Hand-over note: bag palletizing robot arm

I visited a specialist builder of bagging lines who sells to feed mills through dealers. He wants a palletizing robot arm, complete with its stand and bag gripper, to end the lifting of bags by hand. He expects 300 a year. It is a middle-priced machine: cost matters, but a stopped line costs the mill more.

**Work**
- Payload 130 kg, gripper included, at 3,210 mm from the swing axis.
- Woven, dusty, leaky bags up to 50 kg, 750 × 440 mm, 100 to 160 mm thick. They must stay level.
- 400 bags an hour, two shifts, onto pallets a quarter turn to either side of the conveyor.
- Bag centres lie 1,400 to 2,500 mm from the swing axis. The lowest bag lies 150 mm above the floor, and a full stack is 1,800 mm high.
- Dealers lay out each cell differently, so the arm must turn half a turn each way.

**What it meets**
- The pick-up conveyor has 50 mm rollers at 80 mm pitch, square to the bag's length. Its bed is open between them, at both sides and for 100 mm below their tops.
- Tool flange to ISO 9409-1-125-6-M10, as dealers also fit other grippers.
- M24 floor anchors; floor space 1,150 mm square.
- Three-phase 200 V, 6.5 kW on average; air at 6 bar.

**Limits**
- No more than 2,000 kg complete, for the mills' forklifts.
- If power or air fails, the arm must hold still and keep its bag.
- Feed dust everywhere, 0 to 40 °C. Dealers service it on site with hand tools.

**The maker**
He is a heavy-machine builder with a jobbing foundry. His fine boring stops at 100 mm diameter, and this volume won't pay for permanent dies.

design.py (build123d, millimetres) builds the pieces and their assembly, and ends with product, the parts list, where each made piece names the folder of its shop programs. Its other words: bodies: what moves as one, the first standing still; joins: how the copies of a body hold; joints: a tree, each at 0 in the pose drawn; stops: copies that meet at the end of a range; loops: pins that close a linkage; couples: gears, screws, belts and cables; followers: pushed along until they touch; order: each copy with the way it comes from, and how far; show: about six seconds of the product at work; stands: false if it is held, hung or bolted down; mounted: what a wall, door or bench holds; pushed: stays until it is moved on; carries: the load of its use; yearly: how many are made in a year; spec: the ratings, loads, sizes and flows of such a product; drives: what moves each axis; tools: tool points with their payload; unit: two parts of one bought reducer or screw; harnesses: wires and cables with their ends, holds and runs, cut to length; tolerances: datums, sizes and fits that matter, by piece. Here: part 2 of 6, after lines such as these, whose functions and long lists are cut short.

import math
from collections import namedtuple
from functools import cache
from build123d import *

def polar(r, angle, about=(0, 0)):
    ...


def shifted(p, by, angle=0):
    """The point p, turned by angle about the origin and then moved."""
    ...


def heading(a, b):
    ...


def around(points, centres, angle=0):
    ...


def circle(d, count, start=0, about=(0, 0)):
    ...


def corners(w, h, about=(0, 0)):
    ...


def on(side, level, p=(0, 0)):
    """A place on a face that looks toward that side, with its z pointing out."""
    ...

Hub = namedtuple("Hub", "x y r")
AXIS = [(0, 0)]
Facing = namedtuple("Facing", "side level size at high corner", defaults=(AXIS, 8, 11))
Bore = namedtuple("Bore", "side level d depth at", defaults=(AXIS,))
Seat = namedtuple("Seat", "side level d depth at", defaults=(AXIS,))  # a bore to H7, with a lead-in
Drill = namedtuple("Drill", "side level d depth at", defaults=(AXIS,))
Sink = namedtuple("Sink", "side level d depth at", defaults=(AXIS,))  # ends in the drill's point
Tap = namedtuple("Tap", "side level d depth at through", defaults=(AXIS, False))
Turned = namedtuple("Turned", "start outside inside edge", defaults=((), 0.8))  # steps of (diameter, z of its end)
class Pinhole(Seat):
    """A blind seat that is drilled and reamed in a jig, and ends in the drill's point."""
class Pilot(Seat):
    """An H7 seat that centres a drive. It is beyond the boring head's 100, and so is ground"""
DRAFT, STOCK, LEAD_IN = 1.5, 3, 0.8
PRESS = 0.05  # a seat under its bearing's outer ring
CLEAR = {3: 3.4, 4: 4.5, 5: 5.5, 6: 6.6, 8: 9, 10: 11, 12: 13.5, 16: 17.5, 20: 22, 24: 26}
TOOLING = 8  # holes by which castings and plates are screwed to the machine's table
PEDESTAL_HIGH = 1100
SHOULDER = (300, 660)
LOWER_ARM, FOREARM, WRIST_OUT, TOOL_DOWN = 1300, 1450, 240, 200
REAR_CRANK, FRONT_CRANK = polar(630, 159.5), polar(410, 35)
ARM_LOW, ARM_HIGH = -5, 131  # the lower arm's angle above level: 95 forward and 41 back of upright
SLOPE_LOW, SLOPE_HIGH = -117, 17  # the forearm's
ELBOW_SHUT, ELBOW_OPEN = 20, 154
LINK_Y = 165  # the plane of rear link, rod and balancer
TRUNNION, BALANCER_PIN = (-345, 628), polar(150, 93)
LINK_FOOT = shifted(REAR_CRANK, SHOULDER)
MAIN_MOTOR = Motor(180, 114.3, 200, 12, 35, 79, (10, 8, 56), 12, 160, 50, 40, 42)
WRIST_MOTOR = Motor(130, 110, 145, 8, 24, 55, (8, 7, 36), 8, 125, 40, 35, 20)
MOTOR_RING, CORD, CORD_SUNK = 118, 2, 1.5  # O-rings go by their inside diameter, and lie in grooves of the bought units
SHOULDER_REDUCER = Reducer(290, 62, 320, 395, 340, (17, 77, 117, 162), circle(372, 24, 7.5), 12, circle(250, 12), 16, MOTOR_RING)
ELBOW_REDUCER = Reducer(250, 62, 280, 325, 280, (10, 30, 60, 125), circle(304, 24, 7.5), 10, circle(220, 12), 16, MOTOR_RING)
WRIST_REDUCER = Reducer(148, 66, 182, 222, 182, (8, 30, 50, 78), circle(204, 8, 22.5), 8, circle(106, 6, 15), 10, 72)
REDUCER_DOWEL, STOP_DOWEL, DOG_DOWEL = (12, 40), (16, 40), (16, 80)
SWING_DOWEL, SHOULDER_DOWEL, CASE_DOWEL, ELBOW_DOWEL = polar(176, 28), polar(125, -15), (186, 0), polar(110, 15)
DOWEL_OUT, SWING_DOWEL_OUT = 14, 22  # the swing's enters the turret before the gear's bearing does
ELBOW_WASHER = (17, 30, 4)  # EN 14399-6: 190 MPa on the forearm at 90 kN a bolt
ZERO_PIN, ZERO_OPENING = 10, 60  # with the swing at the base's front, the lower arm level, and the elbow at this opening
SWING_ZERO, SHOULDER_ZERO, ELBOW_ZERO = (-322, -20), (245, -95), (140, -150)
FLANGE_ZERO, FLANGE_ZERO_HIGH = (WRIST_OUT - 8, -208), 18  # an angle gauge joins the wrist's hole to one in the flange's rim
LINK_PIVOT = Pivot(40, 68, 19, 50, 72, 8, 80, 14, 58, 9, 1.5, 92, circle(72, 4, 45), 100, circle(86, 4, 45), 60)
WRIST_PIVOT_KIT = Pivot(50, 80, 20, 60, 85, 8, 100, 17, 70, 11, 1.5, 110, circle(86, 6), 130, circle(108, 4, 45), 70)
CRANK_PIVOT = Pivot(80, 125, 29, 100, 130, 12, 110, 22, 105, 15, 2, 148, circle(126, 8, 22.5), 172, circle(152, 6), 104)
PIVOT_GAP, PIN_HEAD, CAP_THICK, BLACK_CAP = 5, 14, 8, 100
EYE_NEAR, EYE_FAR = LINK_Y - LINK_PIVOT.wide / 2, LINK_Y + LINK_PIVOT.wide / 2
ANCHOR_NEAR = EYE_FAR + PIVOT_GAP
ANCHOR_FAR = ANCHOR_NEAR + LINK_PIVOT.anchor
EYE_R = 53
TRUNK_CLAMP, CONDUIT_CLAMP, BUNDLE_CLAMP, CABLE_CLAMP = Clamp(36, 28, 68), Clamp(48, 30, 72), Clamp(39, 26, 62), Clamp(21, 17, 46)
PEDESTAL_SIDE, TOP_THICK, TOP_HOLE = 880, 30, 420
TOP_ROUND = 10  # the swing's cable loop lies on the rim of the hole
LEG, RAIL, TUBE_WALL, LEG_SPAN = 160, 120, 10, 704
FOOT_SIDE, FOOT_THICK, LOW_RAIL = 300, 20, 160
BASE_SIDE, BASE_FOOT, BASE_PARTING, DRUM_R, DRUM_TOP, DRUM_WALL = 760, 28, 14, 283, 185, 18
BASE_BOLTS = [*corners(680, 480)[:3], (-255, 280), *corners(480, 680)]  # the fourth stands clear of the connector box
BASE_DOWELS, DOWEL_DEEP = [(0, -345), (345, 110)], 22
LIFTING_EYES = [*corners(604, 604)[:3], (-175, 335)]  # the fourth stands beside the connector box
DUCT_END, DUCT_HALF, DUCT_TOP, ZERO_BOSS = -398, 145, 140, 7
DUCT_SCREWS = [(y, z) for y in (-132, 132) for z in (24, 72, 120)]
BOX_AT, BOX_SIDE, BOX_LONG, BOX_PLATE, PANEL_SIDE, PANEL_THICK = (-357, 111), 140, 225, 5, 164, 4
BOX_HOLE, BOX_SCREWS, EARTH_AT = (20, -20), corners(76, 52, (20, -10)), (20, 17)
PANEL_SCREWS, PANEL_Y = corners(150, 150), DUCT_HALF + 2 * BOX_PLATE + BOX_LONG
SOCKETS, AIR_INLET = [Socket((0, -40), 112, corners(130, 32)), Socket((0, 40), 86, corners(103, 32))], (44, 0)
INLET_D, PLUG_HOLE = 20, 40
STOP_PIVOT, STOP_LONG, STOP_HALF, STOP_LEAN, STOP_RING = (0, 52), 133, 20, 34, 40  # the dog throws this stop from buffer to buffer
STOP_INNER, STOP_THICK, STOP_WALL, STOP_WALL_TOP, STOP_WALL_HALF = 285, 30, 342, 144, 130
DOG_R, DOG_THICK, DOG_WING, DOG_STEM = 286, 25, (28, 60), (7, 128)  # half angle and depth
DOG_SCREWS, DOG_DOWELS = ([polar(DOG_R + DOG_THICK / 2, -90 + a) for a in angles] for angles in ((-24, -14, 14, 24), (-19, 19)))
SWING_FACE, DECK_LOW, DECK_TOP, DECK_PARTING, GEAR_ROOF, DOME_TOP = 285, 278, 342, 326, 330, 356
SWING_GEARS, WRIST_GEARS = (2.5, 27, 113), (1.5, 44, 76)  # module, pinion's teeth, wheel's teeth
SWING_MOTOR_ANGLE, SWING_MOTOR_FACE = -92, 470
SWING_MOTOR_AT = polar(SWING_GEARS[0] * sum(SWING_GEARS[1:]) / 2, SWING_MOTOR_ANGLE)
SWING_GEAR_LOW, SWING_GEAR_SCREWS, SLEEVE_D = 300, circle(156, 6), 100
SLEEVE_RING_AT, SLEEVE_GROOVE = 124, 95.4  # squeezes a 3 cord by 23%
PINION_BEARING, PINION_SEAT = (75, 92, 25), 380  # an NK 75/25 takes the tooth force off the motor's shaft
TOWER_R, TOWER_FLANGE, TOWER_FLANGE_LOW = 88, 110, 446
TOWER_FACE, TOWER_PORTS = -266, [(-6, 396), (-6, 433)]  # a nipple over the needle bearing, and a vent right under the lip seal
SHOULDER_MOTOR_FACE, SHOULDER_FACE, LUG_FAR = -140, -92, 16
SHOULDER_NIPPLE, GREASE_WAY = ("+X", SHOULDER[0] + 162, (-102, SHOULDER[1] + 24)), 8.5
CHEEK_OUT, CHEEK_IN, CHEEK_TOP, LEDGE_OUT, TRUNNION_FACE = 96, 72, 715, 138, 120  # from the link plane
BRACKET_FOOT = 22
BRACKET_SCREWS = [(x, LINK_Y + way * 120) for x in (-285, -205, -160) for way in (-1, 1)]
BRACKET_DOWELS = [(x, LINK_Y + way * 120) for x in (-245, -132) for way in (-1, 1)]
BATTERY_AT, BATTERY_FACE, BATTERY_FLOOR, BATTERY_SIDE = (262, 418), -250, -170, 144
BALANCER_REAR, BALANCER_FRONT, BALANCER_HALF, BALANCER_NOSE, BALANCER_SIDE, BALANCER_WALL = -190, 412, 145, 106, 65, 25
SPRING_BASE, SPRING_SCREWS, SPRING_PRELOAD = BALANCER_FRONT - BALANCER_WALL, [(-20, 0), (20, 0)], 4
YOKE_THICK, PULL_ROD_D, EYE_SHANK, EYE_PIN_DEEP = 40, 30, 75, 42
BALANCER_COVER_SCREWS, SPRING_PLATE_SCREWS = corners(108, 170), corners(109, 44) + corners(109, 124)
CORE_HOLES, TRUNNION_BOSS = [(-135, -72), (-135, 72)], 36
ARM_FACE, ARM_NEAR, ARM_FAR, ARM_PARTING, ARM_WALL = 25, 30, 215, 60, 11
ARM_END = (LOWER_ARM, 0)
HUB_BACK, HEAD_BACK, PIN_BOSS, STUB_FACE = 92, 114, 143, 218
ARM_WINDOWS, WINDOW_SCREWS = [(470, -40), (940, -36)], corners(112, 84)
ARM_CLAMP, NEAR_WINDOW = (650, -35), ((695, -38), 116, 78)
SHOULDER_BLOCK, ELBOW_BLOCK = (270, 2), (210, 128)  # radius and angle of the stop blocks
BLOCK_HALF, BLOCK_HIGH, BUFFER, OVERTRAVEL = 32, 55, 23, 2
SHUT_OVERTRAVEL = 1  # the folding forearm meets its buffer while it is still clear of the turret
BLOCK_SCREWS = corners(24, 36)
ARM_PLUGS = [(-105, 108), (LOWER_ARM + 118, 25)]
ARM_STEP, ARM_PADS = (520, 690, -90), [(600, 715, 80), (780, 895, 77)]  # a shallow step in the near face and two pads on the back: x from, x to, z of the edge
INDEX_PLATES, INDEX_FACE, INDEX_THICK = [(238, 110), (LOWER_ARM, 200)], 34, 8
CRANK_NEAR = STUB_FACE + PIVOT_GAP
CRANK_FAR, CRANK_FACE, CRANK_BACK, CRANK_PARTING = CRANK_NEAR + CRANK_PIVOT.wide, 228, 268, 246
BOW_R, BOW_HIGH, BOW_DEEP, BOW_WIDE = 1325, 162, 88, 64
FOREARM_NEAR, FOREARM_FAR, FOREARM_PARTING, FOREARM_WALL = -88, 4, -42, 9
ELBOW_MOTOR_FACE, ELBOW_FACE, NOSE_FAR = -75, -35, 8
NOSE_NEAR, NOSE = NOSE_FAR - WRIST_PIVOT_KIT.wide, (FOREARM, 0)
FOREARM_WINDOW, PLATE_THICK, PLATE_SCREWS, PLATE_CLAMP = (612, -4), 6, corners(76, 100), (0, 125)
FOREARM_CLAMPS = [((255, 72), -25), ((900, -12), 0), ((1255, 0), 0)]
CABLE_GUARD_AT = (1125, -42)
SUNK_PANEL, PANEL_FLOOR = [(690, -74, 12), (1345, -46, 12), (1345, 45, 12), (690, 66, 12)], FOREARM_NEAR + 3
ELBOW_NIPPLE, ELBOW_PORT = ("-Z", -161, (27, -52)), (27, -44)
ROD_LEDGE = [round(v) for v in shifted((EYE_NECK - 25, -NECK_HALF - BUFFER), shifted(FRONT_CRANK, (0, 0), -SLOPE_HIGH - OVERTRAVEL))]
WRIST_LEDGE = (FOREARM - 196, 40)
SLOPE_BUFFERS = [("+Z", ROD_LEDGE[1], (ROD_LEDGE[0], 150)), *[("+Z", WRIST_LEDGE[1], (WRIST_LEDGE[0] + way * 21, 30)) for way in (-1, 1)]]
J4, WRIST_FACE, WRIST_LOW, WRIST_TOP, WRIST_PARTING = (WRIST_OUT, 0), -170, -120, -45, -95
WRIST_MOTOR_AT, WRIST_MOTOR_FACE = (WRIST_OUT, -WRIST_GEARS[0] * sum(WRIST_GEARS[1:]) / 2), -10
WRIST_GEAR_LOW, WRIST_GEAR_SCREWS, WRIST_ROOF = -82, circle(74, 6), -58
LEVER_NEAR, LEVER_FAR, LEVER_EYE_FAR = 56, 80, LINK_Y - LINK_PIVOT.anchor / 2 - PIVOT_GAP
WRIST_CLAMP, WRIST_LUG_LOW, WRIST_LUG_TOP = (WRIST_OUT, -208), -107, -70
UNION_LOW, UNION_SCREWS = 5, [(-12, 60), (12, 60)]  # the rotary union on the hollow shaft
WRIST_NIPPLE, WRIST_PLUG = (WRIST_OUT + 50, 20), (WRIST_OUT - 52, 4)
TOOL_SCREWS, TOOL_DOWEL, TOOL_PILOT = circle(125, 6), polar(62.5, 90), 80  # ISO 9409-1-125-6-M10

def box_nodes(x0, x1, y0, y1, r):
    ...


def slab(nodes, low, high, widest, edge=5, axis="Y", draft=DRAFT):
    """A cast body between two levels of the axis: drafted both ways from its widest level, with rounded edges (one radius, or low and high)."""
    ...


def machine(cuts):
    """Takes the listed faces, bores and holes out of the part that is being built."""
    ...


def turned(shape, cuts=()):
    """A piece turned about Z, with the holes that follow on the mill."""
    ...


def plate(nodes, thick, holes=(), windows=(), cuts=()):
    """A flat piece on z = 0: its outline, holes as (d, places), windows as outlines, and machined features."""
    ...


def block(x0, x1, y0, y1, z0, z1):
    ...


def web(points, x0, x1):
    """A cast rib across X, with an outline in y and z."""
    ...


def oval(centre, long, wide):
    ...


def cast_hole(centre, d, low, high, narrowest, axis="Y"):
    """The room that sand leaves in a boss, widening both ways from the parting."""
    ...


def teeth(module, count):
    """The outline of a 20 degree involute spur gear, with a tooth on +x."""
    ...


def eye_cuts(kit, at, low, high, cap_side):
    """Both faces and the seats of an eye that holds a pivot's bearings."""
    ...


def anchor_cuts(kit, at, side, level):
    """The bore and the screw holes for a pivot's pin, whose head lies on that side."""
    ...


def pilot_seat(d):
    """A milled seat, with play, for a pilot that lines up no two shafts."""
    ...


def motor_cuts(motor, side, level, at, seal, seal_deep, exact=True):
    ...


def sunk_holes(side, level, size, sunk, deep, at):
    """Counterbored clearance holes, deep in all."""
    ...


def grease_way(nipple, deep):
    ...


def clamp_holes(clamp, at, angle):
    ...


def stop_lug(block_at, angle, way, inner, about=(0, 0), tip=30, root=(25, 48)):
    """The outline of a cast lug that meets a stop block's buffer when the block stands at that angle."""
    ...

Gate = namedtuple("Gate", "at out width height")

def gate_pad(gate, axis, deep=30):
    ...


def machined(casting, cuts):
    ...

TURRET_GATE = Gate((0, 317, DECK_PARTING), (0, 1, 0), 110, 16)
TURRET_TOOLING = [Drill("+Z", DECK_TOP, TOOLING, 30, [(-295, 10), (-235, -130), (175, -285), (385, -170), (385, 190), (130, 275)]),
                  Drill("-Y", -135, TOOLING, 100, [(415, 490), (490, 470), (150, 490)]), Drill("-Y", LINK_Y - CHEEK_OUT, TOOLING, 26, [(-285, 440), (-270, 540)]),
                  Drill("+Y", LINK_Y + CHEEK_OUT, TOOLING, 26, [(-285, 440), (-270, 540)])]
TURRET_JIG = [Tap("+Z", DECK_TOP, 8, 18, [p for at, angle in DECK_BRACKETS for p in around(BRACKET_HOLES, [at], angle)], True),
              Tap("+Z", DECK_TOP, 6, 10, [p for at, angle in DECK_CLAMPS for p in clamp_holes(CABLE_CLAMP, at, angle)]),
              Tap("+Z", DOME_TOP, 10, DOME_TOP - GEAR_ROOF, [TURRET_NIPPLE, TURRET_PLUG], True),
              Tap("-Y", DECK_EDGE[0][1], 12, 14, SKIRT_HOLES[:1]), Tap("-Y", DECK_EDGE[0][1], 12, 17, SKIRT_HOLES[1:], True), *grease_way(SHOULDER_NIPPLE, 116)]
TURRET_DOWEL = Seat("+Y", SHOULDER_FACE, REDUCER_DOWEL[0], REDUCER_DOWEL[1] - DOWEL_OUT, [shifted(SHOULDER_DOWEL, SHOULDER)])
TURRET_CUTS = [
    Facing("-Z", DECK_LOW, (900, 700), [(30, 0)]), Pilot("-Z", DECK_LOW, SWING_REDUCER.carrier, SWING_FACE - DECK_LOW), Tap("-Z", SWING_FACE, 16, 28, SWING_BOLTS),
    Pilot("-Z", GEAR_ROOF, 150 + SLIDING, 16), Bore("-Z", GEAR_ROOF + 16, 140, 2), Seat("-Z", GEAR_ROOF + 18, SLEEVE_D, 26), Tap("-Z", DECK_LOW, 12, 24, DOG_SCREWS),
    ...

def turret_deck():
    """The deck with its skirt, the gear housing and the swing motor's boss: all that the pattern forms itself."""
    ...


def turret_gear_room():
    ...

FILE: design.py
@cache
def turret_casting():
    foot = DECK_TOP - 10
    wall = [(58, foot, 0), (430, foot, 0), (600, 530, 30), (600, 578, 10), (500, 600, 40), Hub(*SHOULDER, 192), (58, 740, 30)]
    cheek = [(-335, foot, 0), (72, foot, 0), (72, 690, 20), (-110, 710, 20), Hub(*TRUNNION, 80), (-335, 490, 90)]
    with BuildPart() as turret:
        # shoulder wall, with the motor's boss and the lugs for the lower arm's buffers
        add(slab(wall, -62, -36, -50, 5))
        add(slab([(402, foot, 0), (428, foot, 0), (598, 530, 8), (578, 547, 8)], -76, -54, -54, 5))  # a rim up its front edge
        add(slab(Hub(*SHOULDER, 185), SHOULDER_MOTOR_FACE + 2, -50, -50, 16))
        add(slab(Hub(*SHOULDER, 150), SHOULDER_MOTOR_FACE - STOCK, -120, -120, 0))
        add(slab(stop_lug(SHOULDER_BLOCK, ARM_HIGH + SHOULDER_BLOCK[1] + OVERTRAVEL, 1, 228, SHOULDER), -42, LUG_FAR, -5, 4))
        add(slab(stop_lug(SHOULDER_BLOCK, ARM_LOW + SHOULDER_BLOCK[1] - OVERTRAVEL, -1, 236, SHOULDER), -50, LUG_FAR, -5, 4))
        add(slab([(57, 660, 0), (79, 660, 0), (96, 765, 7), (48, 790, 7)], -44, 14, -5, 3))
        add(slab(box_nodes(53, 79, -56, LINK_Y - 80, 6), foot, 686, foot, 4, "Z", 0.1))
        # a closed post under the boss and a cell of webs under the arm take the swing's torque and the balancer's pull
        add(slab([(112, foot, 0), (422, foot, 0), (474, 620, 20), (112, 700, 20)], -135, -52, -52, 10))
        add(slab([(60, 480, 10), (150, 480, 10), (170, 770, 10), (60, 736, 26)], -81, -54, -54, 8))
        add(slab([(132, DECK_TOP + 2, 12), (404, DECK_TOP + 2, 12), (436, 530, 10), (300, 440, 150), (132, 570, 10)], -119, -62, -90, 8), mode=Mode.SUBTRACT)
        add(Pos(*SWING_MOTOR_AT, foot) * Solid.make_cylinder(128.5, 500), mode=Mode.SUBTRACT)  # room for the spindle that faces the swing motor's boss
        add(slab(oval((250, 395), 110, 60), -70, -30, -70, 0, draft=-DRAFT), mode=Mode.SUBTRACT)
        add(web([(-50, foot), (215, foot), (215, 352), (95, 455), (-50, 455)], 400, 422))
        add(slab([(62, foot, 0), (412, foot, 0), (412, 450, 6), (300, 415, 200), (150, 455, 150), (62, 600, 0)], 70, 90, 80, 5))
        add(slab(Hub(*SHOULDER, SHOULDER_REDUCER.front / 2 + 7), SHOULDER_FACE + 10, -30, -30, 3), mode=Mode.SUBTRACT)
        add(slab(Hub(*SHOULDER, SHOULDER_REDUCER.carrier / 2 - STOCK), SHOULDER_FACE + STOCK, -70, -70, 0), mode=Mode.SUBTRACT)
        add(cast_hole(SHOULDER, 70, -150, -80, -110), mode=Mode.SUBTRACT)
        add(slab(Hub(*SHOULDER, MOTOR_RING / 2 - 4), SHOULDER_FACE - 12, -80, -80, 2), mode=Mode.SUBTRACT)  # the grease comes into this ring
        add(on(*SHOULDER_NIPPLE) * Solid.make_cone(12, 14, 30), mode=Mode.SUBTRACT)
        # two cheeks carry the balancer and the link bracket
        for way in (-1, 1):
            def between(a, b):
                return sorted((LINK_Y + way * a, LINK_Y + way * b))

            middle = LINK_Y + way * 84
            add(slab(cheek, *between(CHEEK_IN, CHEEK_OUT), middle, 6) - slab(box_nodes(-238, -10, 362, 640, 50), middle - 20, middle + 20, middle, 0, draft=-DRAFT))
            add(slab(Hub(*TRUNNION, 52), *between(84, TRUNNION_FACE + STOCK), middle, 0))
            add(slab(box_nodes(-350, -112, 684, CHEEK_TOP + STOCK + 1, 5), *between(CHEEK_IN - 2, LEDGE_OUT), middle, 3, draft=1))
        add(slab(box_nodes(-333, -315, LINK_Y - 80, LINK_Y + 80, 6), foot, 400, foot, 4, "Z"))
        # two pads that it rests on in the machine
        add(slab(oval((-230, 701), 120, 20), LINK_Y + LEDGE_OUT - 4, TURRET_GATE.at[1], LINK_Y + LEDGE_OUT - 4, 2))
        add(slab(oval((SHOULDER[0], -50), 50, 13), SHOULDER[1] + 186, SHOULDER[1] + 193, SHOULDER[1] + 186, 0, "Z"))
        # battery box
        x, z = BATTERY_AT
        add(slab(box_nodes(x - 80, x + 80, foot, z + 80, 10), BATTERY_FACE + 2, BATTERY_FLOOR + 14, BATTERY_FLOOR, 4))
        add(slab(box_nodes(x - 72, x + 72, z - 72, z + 72, 8), BATTERY_FACE - STOCK, BATTERY_FACE + 4, BATTERY_FACE + 4, 0))
        add(slab(box_nodes(x - 58, x + 58, z - 58, z + 58, 12), BATTERY_FACE - 5, BATTERY_FLOOR, BATTERY_FACE - 5, 4), mode=Mode.SUBTRACT)
        with Locations(on("-X", x - 70, (-222, z - 20))):
            Cylinder(14, 40, mode=Mode.SUBTRACT)
        # the swing motor's flange, and a rib for the tower's grease ports
        add(slab(Hub(*SWING_MOTOR_AT, TOWER_FLANGE), TOWER_FLANGE_LOW, SWING_MOTOR_FACE + STOCK, SWING_MOTOR_FACE + STOCK, 2, "Z", 1))
        add(slab(box_nodes(TOWER_PORTS[0][0] - 15, TOWER_PORTS[0][0] + 15, foot, TOWER_FLANGE_LOW + 8, 4), TOWER_FACE - STOCK, -250, -250, 3))
        add(turret_deck())
        add(turret_gear_room(), mode=Mode.SUBTRACT)
    return turret.part


def make_turret():
    return machined(turret_casting(), TURRET_TOOLING + TURRET_JIG + TURRET_CUTS + [TURRET_DOWEL])


LINK_BRACKET_GATE = Gate((-424, LINK_Y, 822), (-1, 0, 0), 20, 40)
LINK_BRACKET_JIG = [Seat("-Z", CHEEK_TOP, 8, BRACKET_FOOT + 4, BRACKET_DOWELS), Drill("-Z", CHEEK_TOP, CLEAR[12], BRACKET_FOOT + 4, BRACKET_SCREWS)]
BRACKET_NEAR = EYE_NEAR - PIVOT_GAP - LINK_PIVOT.anchor
LINK_BRACKET_CUTS = [
    Facing("-Z", CHEEK_TOP, (300, 320), [(-230, LINK_Y)]), Bore("+Z", CHEEK_TOP + BRACKET_FOOT + 4, 22, 4, BRACKET_SCREWS),
    Facing("-Y", BRACKET_NEAR, 140, [LINK_FOOT], 4), *anchor_cuts(LINK_PIVOT, [LINK_FOOT], "-Y", BRACKET_NEAR),
    Facing("+Y", ANCHOR_FAR, 140, [LINK_FOOT], 4), Seat("+Y", ANCHOR_FAR, LINK_PIVOT.body, LINK_PIVOT.anchor + 2, [LINK_FOOT])]


@cache
def link_bracket_casting():
    low = CHEEK_TOP - STOCK
    leg = [(-345, low + 6, 0), (-125, low + 6, 0), Hub(*LINK_FOOT, 68), (-418, 850, 20), (-418, 795, 16), (-345, 785, 40)]
    with BuildPart() as bracket:
        for way in (-1, 1):
            def between(a, b):
                return sorted((LINK_Y + way * a, LINK_Y + way * b))

            middle = LINK_Y + way * 84
            add(slab(leg, *between(CHEEK_IN, 100), middle, 6))
            add(slab(Hub(*LINK_FOOT, 58), *between(45, 105 + STOCK), middle, 3))
            add(slab(box_nodes(-352, -112, low, CHEEK_TOP + BRACKET_FOOT + 3, 5), *between(CHEEK_IN - 2, LEDGE_OUT), middle, 3, draft=1))
            add(cast_hole(LINK_FOOT, 42, *between(40, 115), middle), mode=Mode.SUBTRACT)
        add(slab(box_nodes(-421, -378, 800, 846, 12), LINK_Y - 84, LINK_Y + 84, LINK_Y, 0))
        add(gate_pad(LINK_BRACKET_GATE, "Y"))
    return bracket.part


def make_link_bracket():
    return machined(link_bracket_casting(), LINK_BRACKET_JIG + LINK_BRACKET_CUTS)


BALANCER_GATE = Gate((0, 0, -BALANCER_HALF - 2), (0, 0, -1), 50, 12)
BALANCER_TOOLING = [Drill(side, int(side[0] + "1") * BALANCER_SIDE, TOOLING, 24, [(90, -72), (90, 72), (340, -54), (340, 54)]) for side in ("-Y", "+Y")]
BALANCER_CUTS = [
    *[cut for side, y in (("-Y", -BALANCER_SIDE), ("+Y", BALANCER_SIDE)) for cut in (Facing(side, y, 100), Seat(side, y, 62 - PRESS, 25), Bore(side, y - math.copysign(25, y), 56, 5),
                                                                                             Bore(side, y, PLUG_HOLE, 21, CORE_HOLES))],
    Facing("+X", SPRING_BASE, (310, 310)), Tap("+X", SPRING_BASE, 8, 22, SPRING_PLATE_SCREWS),
    Facing("-X", BALANCER_REAR, (310, 310)), Tap("-X", BALANCER_REAR, 6, 12, BALANCER_COVER_SCREWS)]


def balancer_outline(wall=0):
    lower = [(BALANCER_REAR - 60 - 3 * wall, wall - BALANCER_HALF, 0), (130, wall - BALANCER_HALF, 200), (290, wall - BALANCER_NOSE, 200), (BALANCER_FRONT + 60, wall - BALANCER_NOSE, 0)]
    return lower + [(x, -z, r) for x, z, r in lower[::-1]]


@cache
def balancer_housing_skin():
    with BuildPart() as housing:
        add(slab(balancer_outline(), 2 - BALANCER_SIDE, BALANCER_SIDE - 2, 0, 34))
        add(slab(box_nodes(BALANCER_REAR - STOCK, SPRING_BASE + STOCK, -200, 200, 0), -80, 80, 0, 0), mode=Mode.INTERSECT)
        for way in (-1, 1):
            for x0, x1 in ((-175, -60), (60, 360)):  # a groove between the two springs
                add(slab(box_nodes(x0, x1, -18, 18, 16), *sorted((way * 57, way * 64)), way * 64, 0, draft=40), mode=Mode.SUBTRACT)
        add(slab(Hub(0, 0, 44), -BALANCER_SIDE - STOCK, BALANCER_SIDE + STOCK, 0, 0))
        add(gate_pad(BALANCER_GATE, "Y", 8))
    return housing.part


@cache
def balancer_housing_room():
    with BuildPart() as room:
        add(slab(balancer_outline(10), -46, 46, 0, 22))
        for way in (-1, 1):
            add(slab(Hub(0, 0, 43), *sorted((way * TRUNNION_BOSS, way * 47)), way * 47, 3), mode=Mode.SUBTRACT)
        for p in CORE_HOLES:
            add(slab(Hub(*p, PLUG_HOLE / 2 - 1), -95, 95, 0, 0))
    return room.part


@cache
def balancer_housing_casting():
    return balancer_housing_skin() - balancer_housing_room()


def make_balancer_housing():
    return machined(balancer_housing_casting(), BALANCER_TOOLING + BALANCER_CUTS)


HORN = polar(*ELBOW_BLOCK, ARM_END)
LOWER_ARM_GATE = Gate((-217, ARM_PARTING, 0), (-1, 0, 0), 44, 30)
LOWER_ARM_TOOLING = [Drill(side, y, TOOLING, 24, [(340, 42), (340, -22), (690, 30), (730, -112), (1050, -95), (860, 28)]) for side, y in (("-Y", ARM_NEAR), ("+Y", ARM_FAR))]
LOWER_ARM_CUTS = [
    Facing("-Y", ARM_FACE, 680), Seat("-Y", ARM_FACE, pilot_seat(SHOULDER_REDUCER.rear), 50), Tap("-Y", ARM_FACE, 12, 23, SHOULDER_REDUCER.case_holes),
    Facing("-Y", ARM_FACE, 530, [ARM_END]), Seat("-Y", ARM_FACE, pilot_seat(ELBOW_REDUCER.rear), 70, [ARM_END]), Tap("-Y", ARM_FACE, 10, 22, around(ELBOW_REDUCER.case_holes, [ARM_END])),
    Bore("-Y", ARM_FACE + 70, CRANK_PIVOT.head + 4, STUB_FACE - CRANK_PIVOT.anchor - ARM_FACE - 70, [ARM_END]),
    Tap("-Y", STUB_FACE - CRANK_PIVOT.anchor, 8, 16, around(CRANK_PIVOT.head_screws, [ARM_END])),
    Tap("-Y", ARM_FACE, 10, 18, around(BLOCK_SCREWS, [polar(*SHOULDER_BLOCK)], SHOULDER_BLOCK[1]) + around(BLOCK_SCREWS, [HORN], ELBOW_BLOCK[1])),
    Seat("-Y", ARM_FACE, STOP_DOWEL[0], STOP_DOWEL[1] / 2, [polar(*SHOULDER_BLOCK), HORN]), Seat("-Y", ARM_FACE, REDUCER_DOWEL[0], DOWEL_OUT + 2, [CASE_DOWEL]),
    Seat("-Y", ARM_FACE, ZERO_PIN, ARM_NEAR + ARM_WALL - ARM_FACE, [SHOULDER_ZERO]), Seat("-Y", ARM_NEAR, ZERO_PIN, ARM_WALL, [shifted(ELBOW_ZERO, ARM_END, ZERO_OPENING - 180)]),
    Facing("+Y", STUB_FACE, 170, [ARM_END]), Seat("+Y", STUB_FACE, CRANK_PIVOT.body, CRANK_PIVOT.anchor - 14, [ARM_END]),
    Facing("+Y", PIN_BOSS, 76, [BALANCER_PIN], 4), Seat("+Y", PIN_BOSS, 40, EYE_PIN_DEEP + 1, [BALANCER_PIN]), Tap("+Y", PIN_BOSS - EYE_PIN_DEEP - 1, 10, 15, [BALANCER_PIN]),
    Tap("+Y", ARM_FAR, 5, ARM_WALL, around(WINDOW_SCREWS, ARM_WINDOWS), True), Tap("+Y", ARM_FAR, 6, ARM_WALL, clamp_holes(BUNDLE_CLAMP, ARM_CLAMP, 0), True),
    Tap("+Y", HUB_BACK, 10, 20, ARM_PLUGS[:1], True), Tap("+Y", HEAD_BACK, 10, 22, ARM_PLUGS[1:], True), Tap("-Y", INDEX_FACE, 6, 10, INDEX_PLATES),
    Bore("-Y", STUB_FACE - CRANK_PIVOT.anchor, CRANK_PIVOT.body + 2, 16, [ARM_END])]


def lower_arm_beam(wall=0):
    nodes = [Hub(0, -35, 135 - wall), (600, wall - 165, 2000), (1130, wall - 135, 500), Hub(*ARM_END, 100 - wall), Hub(*HORN, 50 - wall), (1010 + wall / 2, 68 - wall, 150), (330, 82 - wall, 900)]
    return slab(nodes, ARM_NEAR + wall, ARM_FAR - wall, ARM_PARTING, 22 - wall)


@cache
def lower_arm_skin():
    raw = ARM_FACE - STOCK
    with BuildPart() as arm:
        add(lower_arm_beam())
        add(slab(box_nodes(*ARM_STEP[:2], -190, ARM_STEP[2], 12), ARM_NEAR - 0.5, ARM_NEAR + 2, ARM_NEAR - 0.5, 0, draft=40), mode=Mode.SUBTRACT)
        add([slab(box_nodes(x0, x1, top - 14, top, 5), ARM_PARTING - 6, ARM_FAR - 24, ARM_PARTING, 2, draft=1) for x0, x1, top in ARM_PADS])
        for p, hub in zip(INDEX_PLATES, ((0, 0), ARM_END)):
            add(slab([Hub(*p, 24), Hub(*polar(50, heading(p, hub), p), 32)], INDEX_FACE, ARM_PARTING + 4, ARM_PARTING, 2))
        add(slab([Hub(0, 0, 215), (250, -140, 200), (318, -110, 20), (318, 52, 20), (240, 70, 150)], raw, HUB_BACK, ARM_PARTING, (0, 10)))
        add(slab(Hub(*ARM_END, 178), raw, HEAD_BACK, ARM_PARTING, (0, 12)))
        add(slab(Hub(*ARM_END, 72), ARM_FAR - 10, STUB_FACE + STOCK, ARM_FAR - 10, 0))
        add(slab(Hub(*HORN, 44), raw, ARM_PARTING, ARM_PARTING, 0))
        add(slab([Hub(*BALANCER_PIN, 44), (-66, 70, 8), (50, 70, 8)], ARM_PARTING, PIN_BOSS - 2, ARM_PARTING, 5))
        add(slab(Hub(*BALANCER_PIN, 34), PIN_BOSS - 10, PIN_BOSS + STOCK, PIN_BOSS - 10, 0))
        add(gate_pad(LOWER_ARM_GATE, "Y"))
        add(slab(Hub(*BALANCER_PIN, 17), PIN_BOSS - EYE_PIN_DEEP + 2, PIN_BOSS + 5, PIN_BOSS + 5, 4), mode=Mode.SUBTRACT)
        add(slab(Hub(0, 0, SHOULDER_REDUCER.rear / 2 - STOCK), raw - 1, raw + 50, raw - 1, 4), mode=Mode.SUBTRACT)
        add(slab(Hub(*ARM_END, ELBOW_REDUCER.rear / 2 - STOCK), raw - 1, raw + 70, raw - 1, 4), mode=Mode.SUBTRACT)
    return arm.part


@cache
def lower_arm_rooms():
    """The hollow of the beam, with its prints through three windows, and the stub shaft's hole."""
    with BuildPart() as room:
        add(lower_arm_beam(ARM_WALL))
        for centre, r, top in (((0, 0), 200, HUB_BACK - 2), (polar(*SHOULDER_BLOCK), 40, 56), (ARM_END, 168, HEAD_BACK - 2), (HORN, 52, 56)):
            add(slab(Hub(*centre, r), 0, top, 0, 8), mode=Mode.SUBTRACT)
        add(slab([Hub(*ARM_END, 84), (LOWER_ARM, -150, 0), (LOWER_ARM + 200, 0, 0), (LOWER_ARM + 30, 190, 0)], 0, 220, 0, 0, draft=0.5), mode=Mode.SUBTRACT)
        add(slab(oval(*NEAR_WINDOW), -10, ARM_PARTING, ARM_PARTING, 0))
        for centre in ARM_WINDOWS:
            add(slab(oval(centre, 110, 76), 180, ARM_FAR + 40, 180, 0))
    return [room.part, slab(Hub(*ARM_END, CRANK_PIVOT.body / 2 - 2), ARM_PARTING, ARM_FAR + 40, 94, 0, draft=1)]

@cache
def lower_arm_casting():
    return lower_arm_skin() - lower_arm_rooms()


def make_lower_arm():
    return machined(lower_arm_casting(), LOWER_ARM_TOOLING + LOWER_ARM_CUTS)


CRANK_GATE = Gate((0, CRANK_PARTING, -102), (0, 0, -1), 36, 20)
CRANK_TOOLING = Drill("+Y", CRANK_BACK, TOOLING, 44, [(-480, 178), (-250, 105), (-20, 128), (235, 165)])
CRANK_CUTS = [
    *eye_cuts(CRANK_PIVOT, AXIS, CRANK_NEAR, CRANK_FAR, "+Y"), Facing("-Y", ANCHOR_NEAR, 116, [REAR_CRANK, FRONT_CRANK]), Facing("+Y", ANCHOR_FAR, 116, [REAR_CRANK, FRONT_CRANK]),
    *anchor_cuts(LINK_PIVOT, [REAR_CRANK, FRONT_CRANK], "+Y", ANCHOR_FAR)]


@cache
def crank_casting():
    arms = [Hub(0, 0, 100), (190, 70, 300), Hub(*FRONT_CRANK, 44), (60, 160, 300), (-260, 150, 500), Hub(*REAR_CRANK, 42), (-200, 48, 400)]
    with BuildPart() as crank:
        add(slab(arms, CRANK_FACE, CRANK_BACK, CRANK_PARTING, 8))
        add(slab(Hub(0, 0, 90), CRANK_NEAR - STOCK, CRANK_FAR + STOCK, CRANK_PARTING, 0))
        add(cast_hole((0, 0), 108, CRANK_NEAR - 5, CRANK_FAR + 5, CRANK_PARTING), mode=Mode.SUBTRACT)
        for end in (REAR_CRANK, FRONT_CRANK):
            add(slab(Hub(*end, 50), ANCHOR_NEAR - STOCK, ANCHOR_FAR + STOCK, CRANK_PARTING, 0))
            add(cast_hole(end, 42, ANCHOR_NEAR - 5, ANCHOR_FAR + 5, CRANK_PARTING), mode=Mode.SUBTRACT)
        add(slab([(-112, 22, 12), (-50, 136, 12), (-370, 132, 9), (-190, 64, 100)], CRANK_PARTING + 2, CRANK_BACK + 1, CRANK_BACK + 1, 4, draft=8), mode=Mode.SUBTRACT)
        add(gate_pad(CRANK_GATE, "Y"))
    return crank.part


def make_crank():
    return machined(crank_casting(), [CRANK_TOOLING, *CRANK_CUTS])


BOW_CENTRE = (LOWER_ARM / 2, BOW_HIGH - BOW_R)
REAR_LINK_GATE = Gate((-EYE_R - 2, LINK_Y, 0), (-1, 0, 0), 20, 24)
REAR_LINK_TOOLING = Drill("-Y", LINK_Y - BOW_WIDE / 2, TOOLING, BOW_WIDE, [polar(BOW_R, 90 + a, BOW_CENTRE) for a in (-21, 0, 21)])
REAR_LINK_CUTS = eye_cuts(LINK_PIVOT, AXIS, EYE_NEAR, EYE_FAR, None) + eye_cuts(LINK_PIVOT, [ARM_END], EYE_NEAR, EYE_FAR, "-Y")


def bow_corner(r, first, last):
    """The corner whose rounding is the bow's arc of radius r between two angles from its crown."""
    return (*polar(r / math.cos(math.radians(last - first) / 2), 90 + (first + last) / 2, BOW_CENTRE), r)


@cache
def rear_link_casting():
    half, rib = BOW_DEEP / 2, 26
    with BuildPart() as link:
        add(slab([Hub(0, 0, 40), bow_corner(BOW_R - half, -22.5, 22.5), Hub(*ARM_END, 40), bow_corner(BOW_R + half, -24.5, 24.5)], LINK_Y - BOW_WIDE / 2, LINK_Y + BOW_WIDE / 2, LINK_Y, 6))
        for end in ((0, 0), ARM_END):
            add(slab(Hub(*end, EYE_R), EYE_NEAR - STOCK, EYE_FAR + STOCK, LINK_Y, 0))
            add(cast_hole(end, 53, EYE_NEAR - 5, EYE_FAR + 5, LINK_Y), mode=Mode.SUBTRACT)
        for first, last in ((-19, -2.5), (2.5, 19)):  # two sunk panels in each side
            inner, outer = ([(*polar(r, 90 + a, BOW_CENTRE), 18) for a in (first, last)] for r in (BOW_R - rib, BOW_R + rib))
            panel = [inner[1], (*bow_corner(BOW_R - rib, first, last)[:2], 1100), inner[0], outer[0], (*bow_corner(BOW_R + rib, first, last)[:2], 1150), outer[1]]
            for way in (-1, 1):
                face = LINK_Y + way * (BOW_WIDE / 2 + 1)
                add(slab(panel, *sorted((LINK_Y + way * 9, face)), face, 6, draft=6), mode=Mode.SUBTRACT)
        add(gate_pad(REAR_LINK_GATE, "Y", 16))
    return link.part


def make_rear_link():
    return machined(rear_link_casting(), [REAR_LINK_TOOLING, *REAR_LINK_CUTS])


FOREARM_GATE = Gate((660, FOREARM_PARTING, -102), (0, 0, -1), 50, 24)
FOREARM_TOOLING = [Drill(side, y, TOOLING, 24, [(230, -90), (380, 80), (760, -50), (990, 28), (1325, -22)]) for side, y in (("-Y", FOREARM_NEAR), ("+Y", FOREARM_FAR))]
GUARD_HOLES = [(CABLE_GUARD_AT[0] + a, b) for a in (-75, 75) for b in (-34, 34)]
FOREARM_CUTS = [
    Facing("-Y", ELBOW_MOTOR_FACE, 256, high=4), *motor_cuts(MAIN_MOTOR, "-Y", ELBOW_MOTOR_FACE, (0, 0), 80, 30),
    Bore("-Y", ELBOW_MOTOR_FACE, ELBOW_WASHER[1] + 2, 17 + ELBOW_WASHER[2], ELBOW_REDUCER.carrier_holes), Drill("-Y", ELBOW_MOTOR_FACE, CLEAR[16], 44, ELBOW_REDUCER.carrier_holes),
    Pilot("+Y", ELBOW_FACE + 6, ELBOW_REDUCER.carrier, 6), Seat("+Y", ELBOW_FACE, REDUCER_DOWEL[0], DOWEL_OUT + 2, [ELBOW_DOWEL]), Seat("+Y", 12, ZERO_PIN, 92, [ELBOW_ZERO]),
    *eye_cuts(WRIST_PIVOT_KIT, [NOSE], NOSE_NEAR, NOSE_FAR, "-Y"),
    Tap("-Y", FOREARM_NEAR, 6, FOREARM_WALL, around(PLATE_SCREWS, [FOREARM_WINDOW]) + clamp_holes(CONDUIT_CLAMP, *FOREARM_CLAMPS[0]), True),
    Tap("-Y", PANEL_FLOOR, 6, FOREARM_WALL, [p for at, angle in FOREARM_CLAMPS[1:] for p in clamp_holes(CABLE_CLAMP, at, angle)], True),
    Tap("-Y", PANEL_FLOOR, 5, FOREARM_WALL, GUARD_HOLES, True), Bore("+Y", ELBOW_FACE, MOTOR_RING - 6, 3),
    Facing("+Y", 126, (100, 24), [shifted((0, 12), ROD_LEDGE)], 50), Facing("+Y", 8, (130, 24), [shifted((0, 12), WRIST_LEDGE)], 46)]
FOREARM_JIG = [*[Tap(side, level, 8, 12, [p]) for side, level, p in SLOPE_BUFFERS], *grease_way(ELBOW_NIPPLE, ELBOW_PORT[1] - ELBOW_NIPPLE[1]),
               Sink("+Y", ELBOW_FACE, GREASE_WAY - 2, ELBOW_FACE - ELBOW_NIPPLE[2][1], [ELBOW_PORT])]


def ledge(x, wide, side_view):
    """A bracket on the forearm's far side, with an outline in y and z."""
    root = FOREARM_FAR - 6
    return slab(box_nodes(x - wide / 2, x + wide / 2, -100, 150, 0), root, 200, root, 0) & web(side_view, x - wide, x + wide)


def forearm_beam(wall=0):
    nodes = [Hub(0, 0, 162 - wall), (520, wall - 106, 1500), Hub(*NOSE, 60 - wall), (700, 88 - wall, 1200), (330, 138 - wall, 900)]
    return slab(nodes, FOREARM_NEAR + wall, FOREARM_FAR - wall, FOREARM_PARTING, 16 - wall)


@cache
def forearm_skin():
    block_open, block_shut = (ELBOW_BLOCK[1] + 180 - opening for opening in (ELBOW_OPEN + OVERTRAVEL, ELBOW_SHUT - SHUT_OVERTRAVEL))
    with BuildPart() as arm:
        add(forearm_beam())
        add(slab(SUNK_PANEL, FOREARM_NEAR - 0.5, PANEL_FLOOR, FOREARM_NEAR - 0.5, 0, draft=25), mode=Mode.SUBTRACT)
        add(slab(Hub(*NOSE, 70), NOSE_NEAR - STOCK, NOSE_FAR + STOCK, FOREARM_PARTING, 0))
        x, z = ROD_LEDGE
        add(ledge(x, 62, [(-10, z - 30), (174, z - 25), (174, z + 2), (120, z + 4), (-10, z + 42)]))
        x, z = WRIST_LEDGE
        add(ledge(x, 92, [(-10, -60), (LEVER_NEAR - 4, z - 24), (LEVER_NEAR - 4, z + 3), (-10, z + 5)]))
        _, z, (x, y) = ELBOW_NIPPLE
        add(slab(box_nodes(x - 10, x + 13, z, z + 20, 3), y - 13, ELBOW_FACE, FOREARM_PARTING, 2))
        for angle, way in ((block_open, -1), (block_shut, 1)):
            add(slab(stop_lug(ELBOW_BLOCK, angle, way, 135, tip=40, root=(25, 56)), -80, 12, FOREARM_PARTING, 4))
            rib = [(*shifted((r, way * t), (0, 0), angle), 5) for r, t in ((110, 75), (226, 75), (226, 93), (60, 140))[::way]]
            add(slab(rib, -77, ELBOW_FACE + 3, FOREARM_PARTING, 3))
        add([slab(nodes, ELBOW_FACE + 6, 20, 20, 3) for nodes in (Hub(0, 0, 170), box_nodes(20, 86, -180, 180, 5))], mode=Mode.SUBTRACT)
        add(slab(Hub(0, 0, 138), FOREARM_NEAR - 1, ELBOW_MOTOR_FACE - STOCK, FOREARM_NEAR - 1, 4, draft=20), mode=Mode.SUBTRACT)
        add(slab(Hub(0, 0, ELBOW_REDUCER.carrier / 2 - STOCK), ELBOW_FACE + STOCK, 0, 0, 0), mode=Mode.SUBTRACT)
        add(cast_hole((0, 0), 70, -90, 0, FOREARM_PARTING), mode=Mode.SUBTRACT)
        add(cast_hole(NOSE, 65, NOSE_NEAR - 5, NOSE_FAR + 5, FOREARM_PARTING), mode=Mode.SUBTRACT)
        add(gate_pad(FOREARM_GATE, "Y", 8))
    return arm.part


@cache
def forearm_room():
    with BuildPart() as room:
        add(forearm_beam(FOREARM_WALL))
        add(slab([(160, 200, 0), (160, -110, 0), (250, -200, 0), (FOREARM - 80, -200, 0), (FOREARM - 80, 200, 0)], -100, 20, FOREARM_PARTING, 0), mode=Mode.INTERSECT)  # solid behind the stop lug
        add(slab(Hub(0, 0, 188), -100, 20, FOREARM_PARTING, 0, draft=-DRAFT), mode=Mode.SUBTRACT)
        # a bulkhead backs one ledge, and a thicker wall the other
        add(web([(-100, 10), (20, -50), (20, 200), (-100, 200)], ROD_LEDGE[0] - 25, ROD_LEDGE[0] + 25), mode=Mode.SUBTRACT)
        add(slab(box_nodes(WRIST_LEDGE[0] - 76, FOREARM, -200, 200, 0), FOREARM_FAR - 20, FOREARM_FAR, FOREARM_FAR, 0, draft=45), mode=Mode.SUBTRACT)
        add(slab(SUNK_PANEL, PANEL_FLOOR, PANEL_FLOOR + FOREARM_WALL, PANEL_FLOOR, 0, draft=10), mode=Mode.SUBTRACT)
        add(slab(Hub(*FOREARM_WINDOW, 36), FOREARM_NEAR - 35, FOREARM_PARTING, FOREARM_PARTING, 0))
        for centre in ((320, -4), (880, -4), (1115, -2)):  # windows in the far side
            add(slab(oval(centre, 90, 50), FOREARM_PARTING, FOREARM_FAR + 35, FOREARM_PARTING, 0))
    return room.part


@cache
def forearm_casting():
    return forearm_skin() - forearm_room()


def make_forearm():
    return machined(forearm_casting(), FOREARM_TOOLING + FOREARM_CUTS + FOREARM_JIG)


WRIST_GATE = Gate((WRIST_OUT, -244, WRIST_PARTING), (0, -1, 0), 30, 16)
WRIST_ANCHOR_NEAR = NOSE_FAR + PIVOT_GAP
WRIST_ANCHOR_FAR = WRIST_ANCHOR_NEAR + WRIST_PIVOT_KIT.anchor
WRIST_TOOLING = [Drill("-Y", LEVER_NEAR, TOOLING, 30, [(290, 0), (325, 100), (250, 20)]), Drill("+Z", WRIST_TOP, TOOLING, 80, circle(212, 2, about=J4)),
                 Drill("+Z", WRIST_LUG_TOP, TOOLING, 38, [(WRIST_OUT + 12, WRIST_CLAMP[1])]), Sink("-Z", WRIST_LOW - STOCK, 16, 12, circle(212, 2, about=J4))]
WRIST_JIG = [Tap("+Z", WRIST_LUG_TOP, 6, 12, clamp_holes(CABLE_CLAMP, WRIST_CLAMP, 0)), Tap("+Z", WRIST_TOP, 10, 17, [WRIST_NIPPLE, WRIST_PLUG], True)]
WRIST_CUTS = [
    Facing("-Z", WRIST_LOW, 250, [J4]), Seat("-Z", WRIST_LOW, pilot_seat(WRIST_REDUCER.rear), 30, [J4]), Bore("-Z", WRIST_LOW + 30, 124, WRIST_ROOF - WRIST_LOW - 30, [J4]),
    Seat("-Z", WRIST_ROOF, 55, 8, [J4]), Tap("-Z", WRIST_LOW, 8, 17, around(WRIST_REDUCER.case_holes, [J4])), Seat("-Z", WRIST_LUG_LOW, ZERO_PIN, 20, [FLANGE_ZERO]),
    Facing("+Z", WRIST_MOTOR_FACE, (190, 170), [(WRIST_OUT, -100)], 4), Facing("+Z", WRIST_MOTOR_FACE, 106, [(WRIST_OUT, -18)], 4),
    *motor_cuts(WRIST_MOTOR, "+Z", WRIST_MOTOR_FACE, WRIST_MOTOR_AT, 90, 26, exact=False),
    Bore("+Z", WRIST_MOTOR_FACE - 26, 80, 51, [WRIST_MOTOR_AT]), Bore("+Z", WRIST_MOTOR_FACE, 44, 42, [J4]),
    Facing("-Y", WRIST_ANCHOR_NEAR, 140), Facing("+Y", WRIST_ANCHOR_FAR, 140), *anchor_cuts(WRIST_PIVOT_KIT, AXIS, "+Y", WRIST_ANCHOR_FAR),
    *eye_cuts(LINK_PIVOT, [FRONT_CRANK], LEVER_EYE_FAR - LINK_PIVOT.wide, LEVER_EYE_FAR, "-Y"), Drill("-Y", LEVER_NEAR, CLEAR[6], LEVER_FAR - LEVER_NEAR, around(UNION_SCREWS, [(WRIST_OUT, UNION_LOW)]))]


@cache
def wrist_gearbox():
    raw = WRIST_LOW - STOCK
    with BuildPart() as box:
        add(slab(Hub(*J4, 120), raw, WRIST_TOP, WRIST_PARTING, (0, 7), "Z"))
        add(slab([Hub(*WRIST_MOTOR_AT, 85), Hub(*J4, 35)], WRIST_PARTING - 9, WRIST_MOTOR_FACE + STOCK, WRIST_PARTING, (6, 0), "Z"))
        add(slab(box_nodes(WRIST_OUT - 22, WRIST_OUT + 22, -242, -160, 6), WRIST_LUG_LOW, WRIST_LUG_TOP, WRIST_PARTING, 3, "Z"))
        add(gate_pad(WRIST_GATE, "Z"))
        add(slab(Hub(*J4, WRIST_REDUCER.rear / 2 - STOCK), raw - 1, raw + 30, raw - 1, 3, "Z"), mode=Mode.SUBTRACT)
    return box.part


@cache
def wrist_room():
    with BuildPart() as room:
        add(slab(Hub(*J4, 59), WRIST_LOW - 10, WRIST_ROOF - STOCK, WRIST_PARTING + 4, (0, 3), "Z"))
        add(slab(Hub(*J4, 20), WRIST_PARTING, 25, WRIST_PARTING, 0, "Z", 1))
        add(slab(Hub(*WRIST_MOTOR_AT, 38), -85, 25, -85, 0, "Z", 1))
    return room.part


@cache
def wrist_housing_casting():
    lever = [Hub(0, 0, 58), (150, -90, 20), (330, -90, 15), (360, 60, 200), Hub(*FRONT_CRANK, 48)]
    rib, face = heading((0, 0), FRONT_CRANK), WRIST_LEDGE[1] + BUFFER
    striker = [(*shifted((-along, face + back), (0, 0), SLOPE_LOW - OVERTRAVEL), r) for along, back, r in ((110, 36, 60), (242, 32, 8), (242, 0, 8), (95, 0, 25))]
    neck = [Hub(0, 0, 55), (150, -88, 20), (176, -88, 7), (176, -30, 30), *striker]
    with BuildPart() as housing:
        add(slab(lever, LEVER_NEAR, LEVER_FAR, 68, 5))
        # a deep neck joins boss and gearbox, and goes on as the rib that the forearm's buffers meet; two more ribs run up to the eye
        add(slab(neck, WRIST_ANCHOR_NEAR + 1, 66, 66, 5) - Pos(WRIST_OUT, -18, 60) * Solid.make_cylinder(70, 200))  # less the room for the spindle that faces the motor's boss
        add(slab([(*shifted(p, (0, 0), rib), 8) for p in ((120, -22), (342, -22), (342, 22), (120, 22))], LEVER_NEAR - 3, 64, 64, 2))
        add(slab([(*shifted(p, (0, 0), rib), 10) for p in ((84, -24), (385, -30), (385, 30), (84, 24))], 70, 118, 70, 6))
        add(slab(Hub(0, 0, 62), WRIST_ANCHOR_NEAR - STOCK, WRIST_ANCHOR_FAR + STOCK, 68, 0))
        add(slab(Hub(*FRONT_CRANK, EYE_R), LEVER_EYE_FAR - LINK_PIVOT.wide - STOCK, LEVER_EYE_FAR + STOCK, 68, 0))
        for centre in ((0, 0), FRONT_CRANK):
            add(cast_hole(centre, 52, 0, 140, 68), mode=Mode.SUBTRACT)
        add(wrist_gearbox())
        add(wrist_room(), mode=Mode.SUBTRACT)
    return housing.part


def make_wrist_housing():
    return machined(wrist_housing_casting(), WRIST_TOOLING + WRIST_JIG + WRIST_CUTS)


# ---------------------------------------------------------------- pedestal and base fittings
def square(side, r):
    return box_nodes(-side / 2, side / 2, -side / 2, side / 2, r)


def square_tube(side, wall, long):
    with BuildPart() as tube:
        with BuildSketch():
            RectangleRounded(side, side, 2 * wall)
            RectangleRounded(side - 2 * wall, side - 2 * wall, wall, mode=Mode.SUBTRACT)
        extrude(amount=long)
    return tube.part


LEG_TUBE = (LEG, TUBE_WALL, PEDESTAL_HIGH - TOP_THICK - FOOT_THICK)
RAIL_TUBE = (RAIL, TUBE_WALL, LEG_SPAN - LEG)
BOX_TUBE = (BOX_SIDE, 4, BOX_LONG)
TOP_VENTS = Drill("+Z", TOP_THICK + 2, TOOLING, TOP_THICK + 2, corners(LEG_SPAN + 110, LEG_SPAN + 110))  # they also vent the legs
PEDESTAL_TOP_CUTS = [Facing("+Z", TOP_THICK, (BASE_SIDE + 42, BASE_SIDE + 12)), Seat("+Z", TOP_THICK, 12, DOWEL_DEEP, BASE_DOWELS),
                     Tap("+Z", TOP_THICK, 20, TOP_THICK, BASE_BOLTS, True), Sink("+Z", TOP_THICK, 20, 4, LIFTING_EYES)]


def pedestal_top_blank():
    return plate(square(PEDESTAL_SIDE, 20), TOP_VENTS.level, [(TOP_HOLE, AXIS)])


def make_pedestal_top():
    with BuildPart() as top:
        add(pedestal_top_blank())
        machine([TOP_VENTS, *PEDESTAL_TOP_CUTS])
        fillet(top.edges().filter_by(GeomType.CIRCLE).filter_by(lambda e: abs(e.radius - TOP_HOLE / 2) < 0.1).sort_by(Axis.Z)[-1], TOP_ROUND)
    return top.part


def make_pedestal_leg():
    return square_tube(*LEG_TUBE)


RAIL_VENT = Drill("+X", RAIL / 2, 6, TUBE_WALL, [(0, RAIL_TUBE[2] / 2)])


def make_pedestal_rail():
    return machined(square_tube(*RAIL_TUBE), [RAIL_VENT])


def make_pedestal_foot():
    return plate(square(FOOT_SIDE, 20), FOOT_THICK, [(26, corners(224, 224))])  # the M24 floor anchors belong to the site


def make_base_cover():
    return plate(box_nodes(-DUCT_HALF, DUCT_HALF, 3, DUCT_TOP - 2, 6), 3, [(CLEAR[6], DUCT_SCREWS)])


def make_connector_box():
    return square_tube(*BOX_TUBE)


def make_box_foot():
    return plate(square(BOX_SIDE + 10, 10), BOX_PLATE, [(50, [BOX_HOLE]), (CLEAR[6], [*BOX_SCREWS, EARTH_AT])])


BOX_FLANGE_TAPS = Tap("+Z", BOX_PLATE, 5, BOX_PLATE, PANEL_SCREWS, True)
PANEL_TAPS = Tap("+Z", PANEL_THICK, 4, PANEL_THICK, [p for socket in SOCKETS for p in around(socket.screws, [socket.at])], True)


def make_box_flange():
    return plate(square(PANEL_SIDE, 6), BOX_PLATE, windows=[square(BOX_SIDE - BOX_TUBE[1], 6)], cuts=[BOX_FLANGE_TAPS])


def make_connector_panel():
    cutouts = [box_nodes(x - long / 2, x + long / 2, z - 17.5, z + 17.5, 2) for (x, z), long, _ in SOCKETS]
    return plate(square(PANEL_SIDE, 6), PANEL_THICK, [(CLEAR[5], PANEL_SCREWS), (INLET_D + 0.2, [AIR_INLET])], cutouts, [PANEL_TAPS])


SWING_STOP = [Hub(0, 0, STOP_HALF), Hub(STOP_LONG, 0, STOP_HALF)]
SWING_STOP_CUTS = [Seat("+Z", STOP_THICK, 20.1, STOP_THICK)]


def make_swing_stop():
    return plate(SWING_STOP, STOP_THICK, cuts=SWING_STOP_CUTS)


# Once the dog is bolted on, the reamer runs through it into the turret, and the dowels follow
DOG_HOLES = [Drill("+Z", DECK_LOW, CLEAR[12], DOG_WING[1], DOG_SCREWS), Seat("-Z", DECK_LOW - DOG_WING[1], DOG_DOWEL[0], DOG_WING[1], DOG_DOWELS)]


def make_swing_dog():
    with BuildPart() as dog:
        for half, deep in (DOG_WING, DOG_STEM):
            with BuildSketch(Plane.XZ.rotated((0, 0, -90 - half))):
                with Locations((DOG_R, DECK_LOW)):
                    Rectangle(DOG_THICK, deep, align=(Align.MIN, Align.MAX))
            revolve(axis=Axis.Z, revolution_arc=2 * half)
        machine(DOG_HOLES)
    return dog.part


# ---------------------------------------------------------------- gears and sleeves of the two hollow axes; pinions lie in their motor's frame
def gear(shape, module, count, low, high, cuts=(), motor=None):
    with BuildPart() as wheel:
        add(turned(shape, cuts))
        with BuildSketch(Plane.XY.offset(low)):
            Circle(module * (count / 2 + 2))
            add(teeth(module, count), mode=Mode.SUBTRACT)
        extrude(amount=high - low, mode=Mode.SUBTRACT)
        if motor:  # DIN 6885 keyway, slotted into a relief groove
            add(rounds(keyway_relief(motor)), mode=Mode.SUBTRACT)
            add(block(0, motor.shaft / 2 + KEYWAY, -motor.key[0] / 2, motor.key[0] / 2, -motor.shaft_long + 2, 0), mode=Mode.SUBTRACT)
    return wheel.part


def keyway_relief(motor):
    return motor.shaft + 8, -motor.shaft_long, 4 - motor.shaft_long


def tip(gears, k):
    return gears[0] * (gears[k] + 2)


# The teeth are hobbed and then case-hardened, and not ground
KEYWAY = 3.3
SWING_GEAR = Turned(0, [(tip(SWING_GEARS, 2), 25), (132, 30)], [(120, 30)])
SWING_GEAR_CUTS = sunk_holes("+Z", 25, 8, 15, 25, SWING_GEAR_SCREWS) + [Bore("+Z", 25, 50, 26, circle(208, 6, 30))]
SWING_PINION = Turned(-172, [(tip(SWING_GEARS, 1), -143), (58, -122), (PINION_BEARING[0] - 0.04, -86), (80, -10)], [(20, -95), (13.5, -MAIN_MOTOR.shaft_long), (MAIN_MOTOR.shaft, -10)])
WRIST_GEAR = Turned(0, [(tip(WRIST_GEARS, 2), 16)], [(52, 16)])
WRIST_GEAR_CUTS = [Drill("+Z", 16, CLEAR[5], 16, WRIST_GEAR_SCREWS)]
WRIST_PINION = Turned(-73, [(tip(WRIST_GEARS, 1), -55), (58, -36), (70, -8)], [(15, -64), (9, -WRIST_MOTOR.shaft_long), (WRIST_MOTOR.shaft, -8)])
SWING_SLEEVE = Turned(112, [(SLEEVE_D - 0.1, SLEEVE_RING_AT - 2), (SLEEVE_GROOVE, SLEEVE_RING_AT + 2), (SLEEVE_D - 0.1, 140), (102, GEAR_ROOF + 18), (SLEEVE_D + 0.1, 376)], [(90, 376)], 0.4)
WRIST_SLEEVE = Turned(10, [(40.08, 30), (42, 135), (40, TOOL_DOWN + UNION_LOW)], [(32, TOOL_DOWN + UNION_LOW)], 0.4)
WRIST_SLEEVE_TAPS = [Tap(side, way * 20, 4, 5, [(0, TOOL_DOWN + UNION_LOW - 7)], True) for side, way in (("-X", -1), ("+X", 1))]
TOOL_FLANGE = Turned(0, [(160, 35)], [(TOOL_PILOT, 8), (40, TOOL_DOWN + WRIST_FACE), (WRIST_REDUCER.carrier, 35)])
TOOL_FLANGE_CUTS = [Tap("-Z", 0, 10, TOOL_DOWN + WRIST_FACE, TOOL_SCREWS, True), Seat("-Z", 0, 10, 12, [TOOL_DOWEL]), *sunk_holes("-Z", 0, 10, 11, 30, WRIST_REDUCER.carrier_holes)]
# The wrist's grease leaves at its lowest point, through the flange's rim
FLANGE_DRAIN = Tap("-Y", -78, 10, 10, [(0, 19)])
FLANGE_RIM_CUTS = [Bore("-Y", -80, 16, 2, FLANGE_DRAIN.at), FLANGE_DRAIN, Sink("-Y", FLANGE_DRAIN.level, 6, 52, FLANGE_DRAIN.at), Sink("+Z", TOOL_DOWN + WRIST_FACE, 8, 13, [(0, -27)]),
                   Pinhole("+Y", 80, 6, 8, [(0, FLANGE_ZERO_HIGH)])]


def make_swing_gear():
    return gear(SWING_GEAR, SWING_GEARS[0], SWING_GEARS[2], 0, SWING_GEAR.outside[0][1], SWING_GEAR_CUTS)
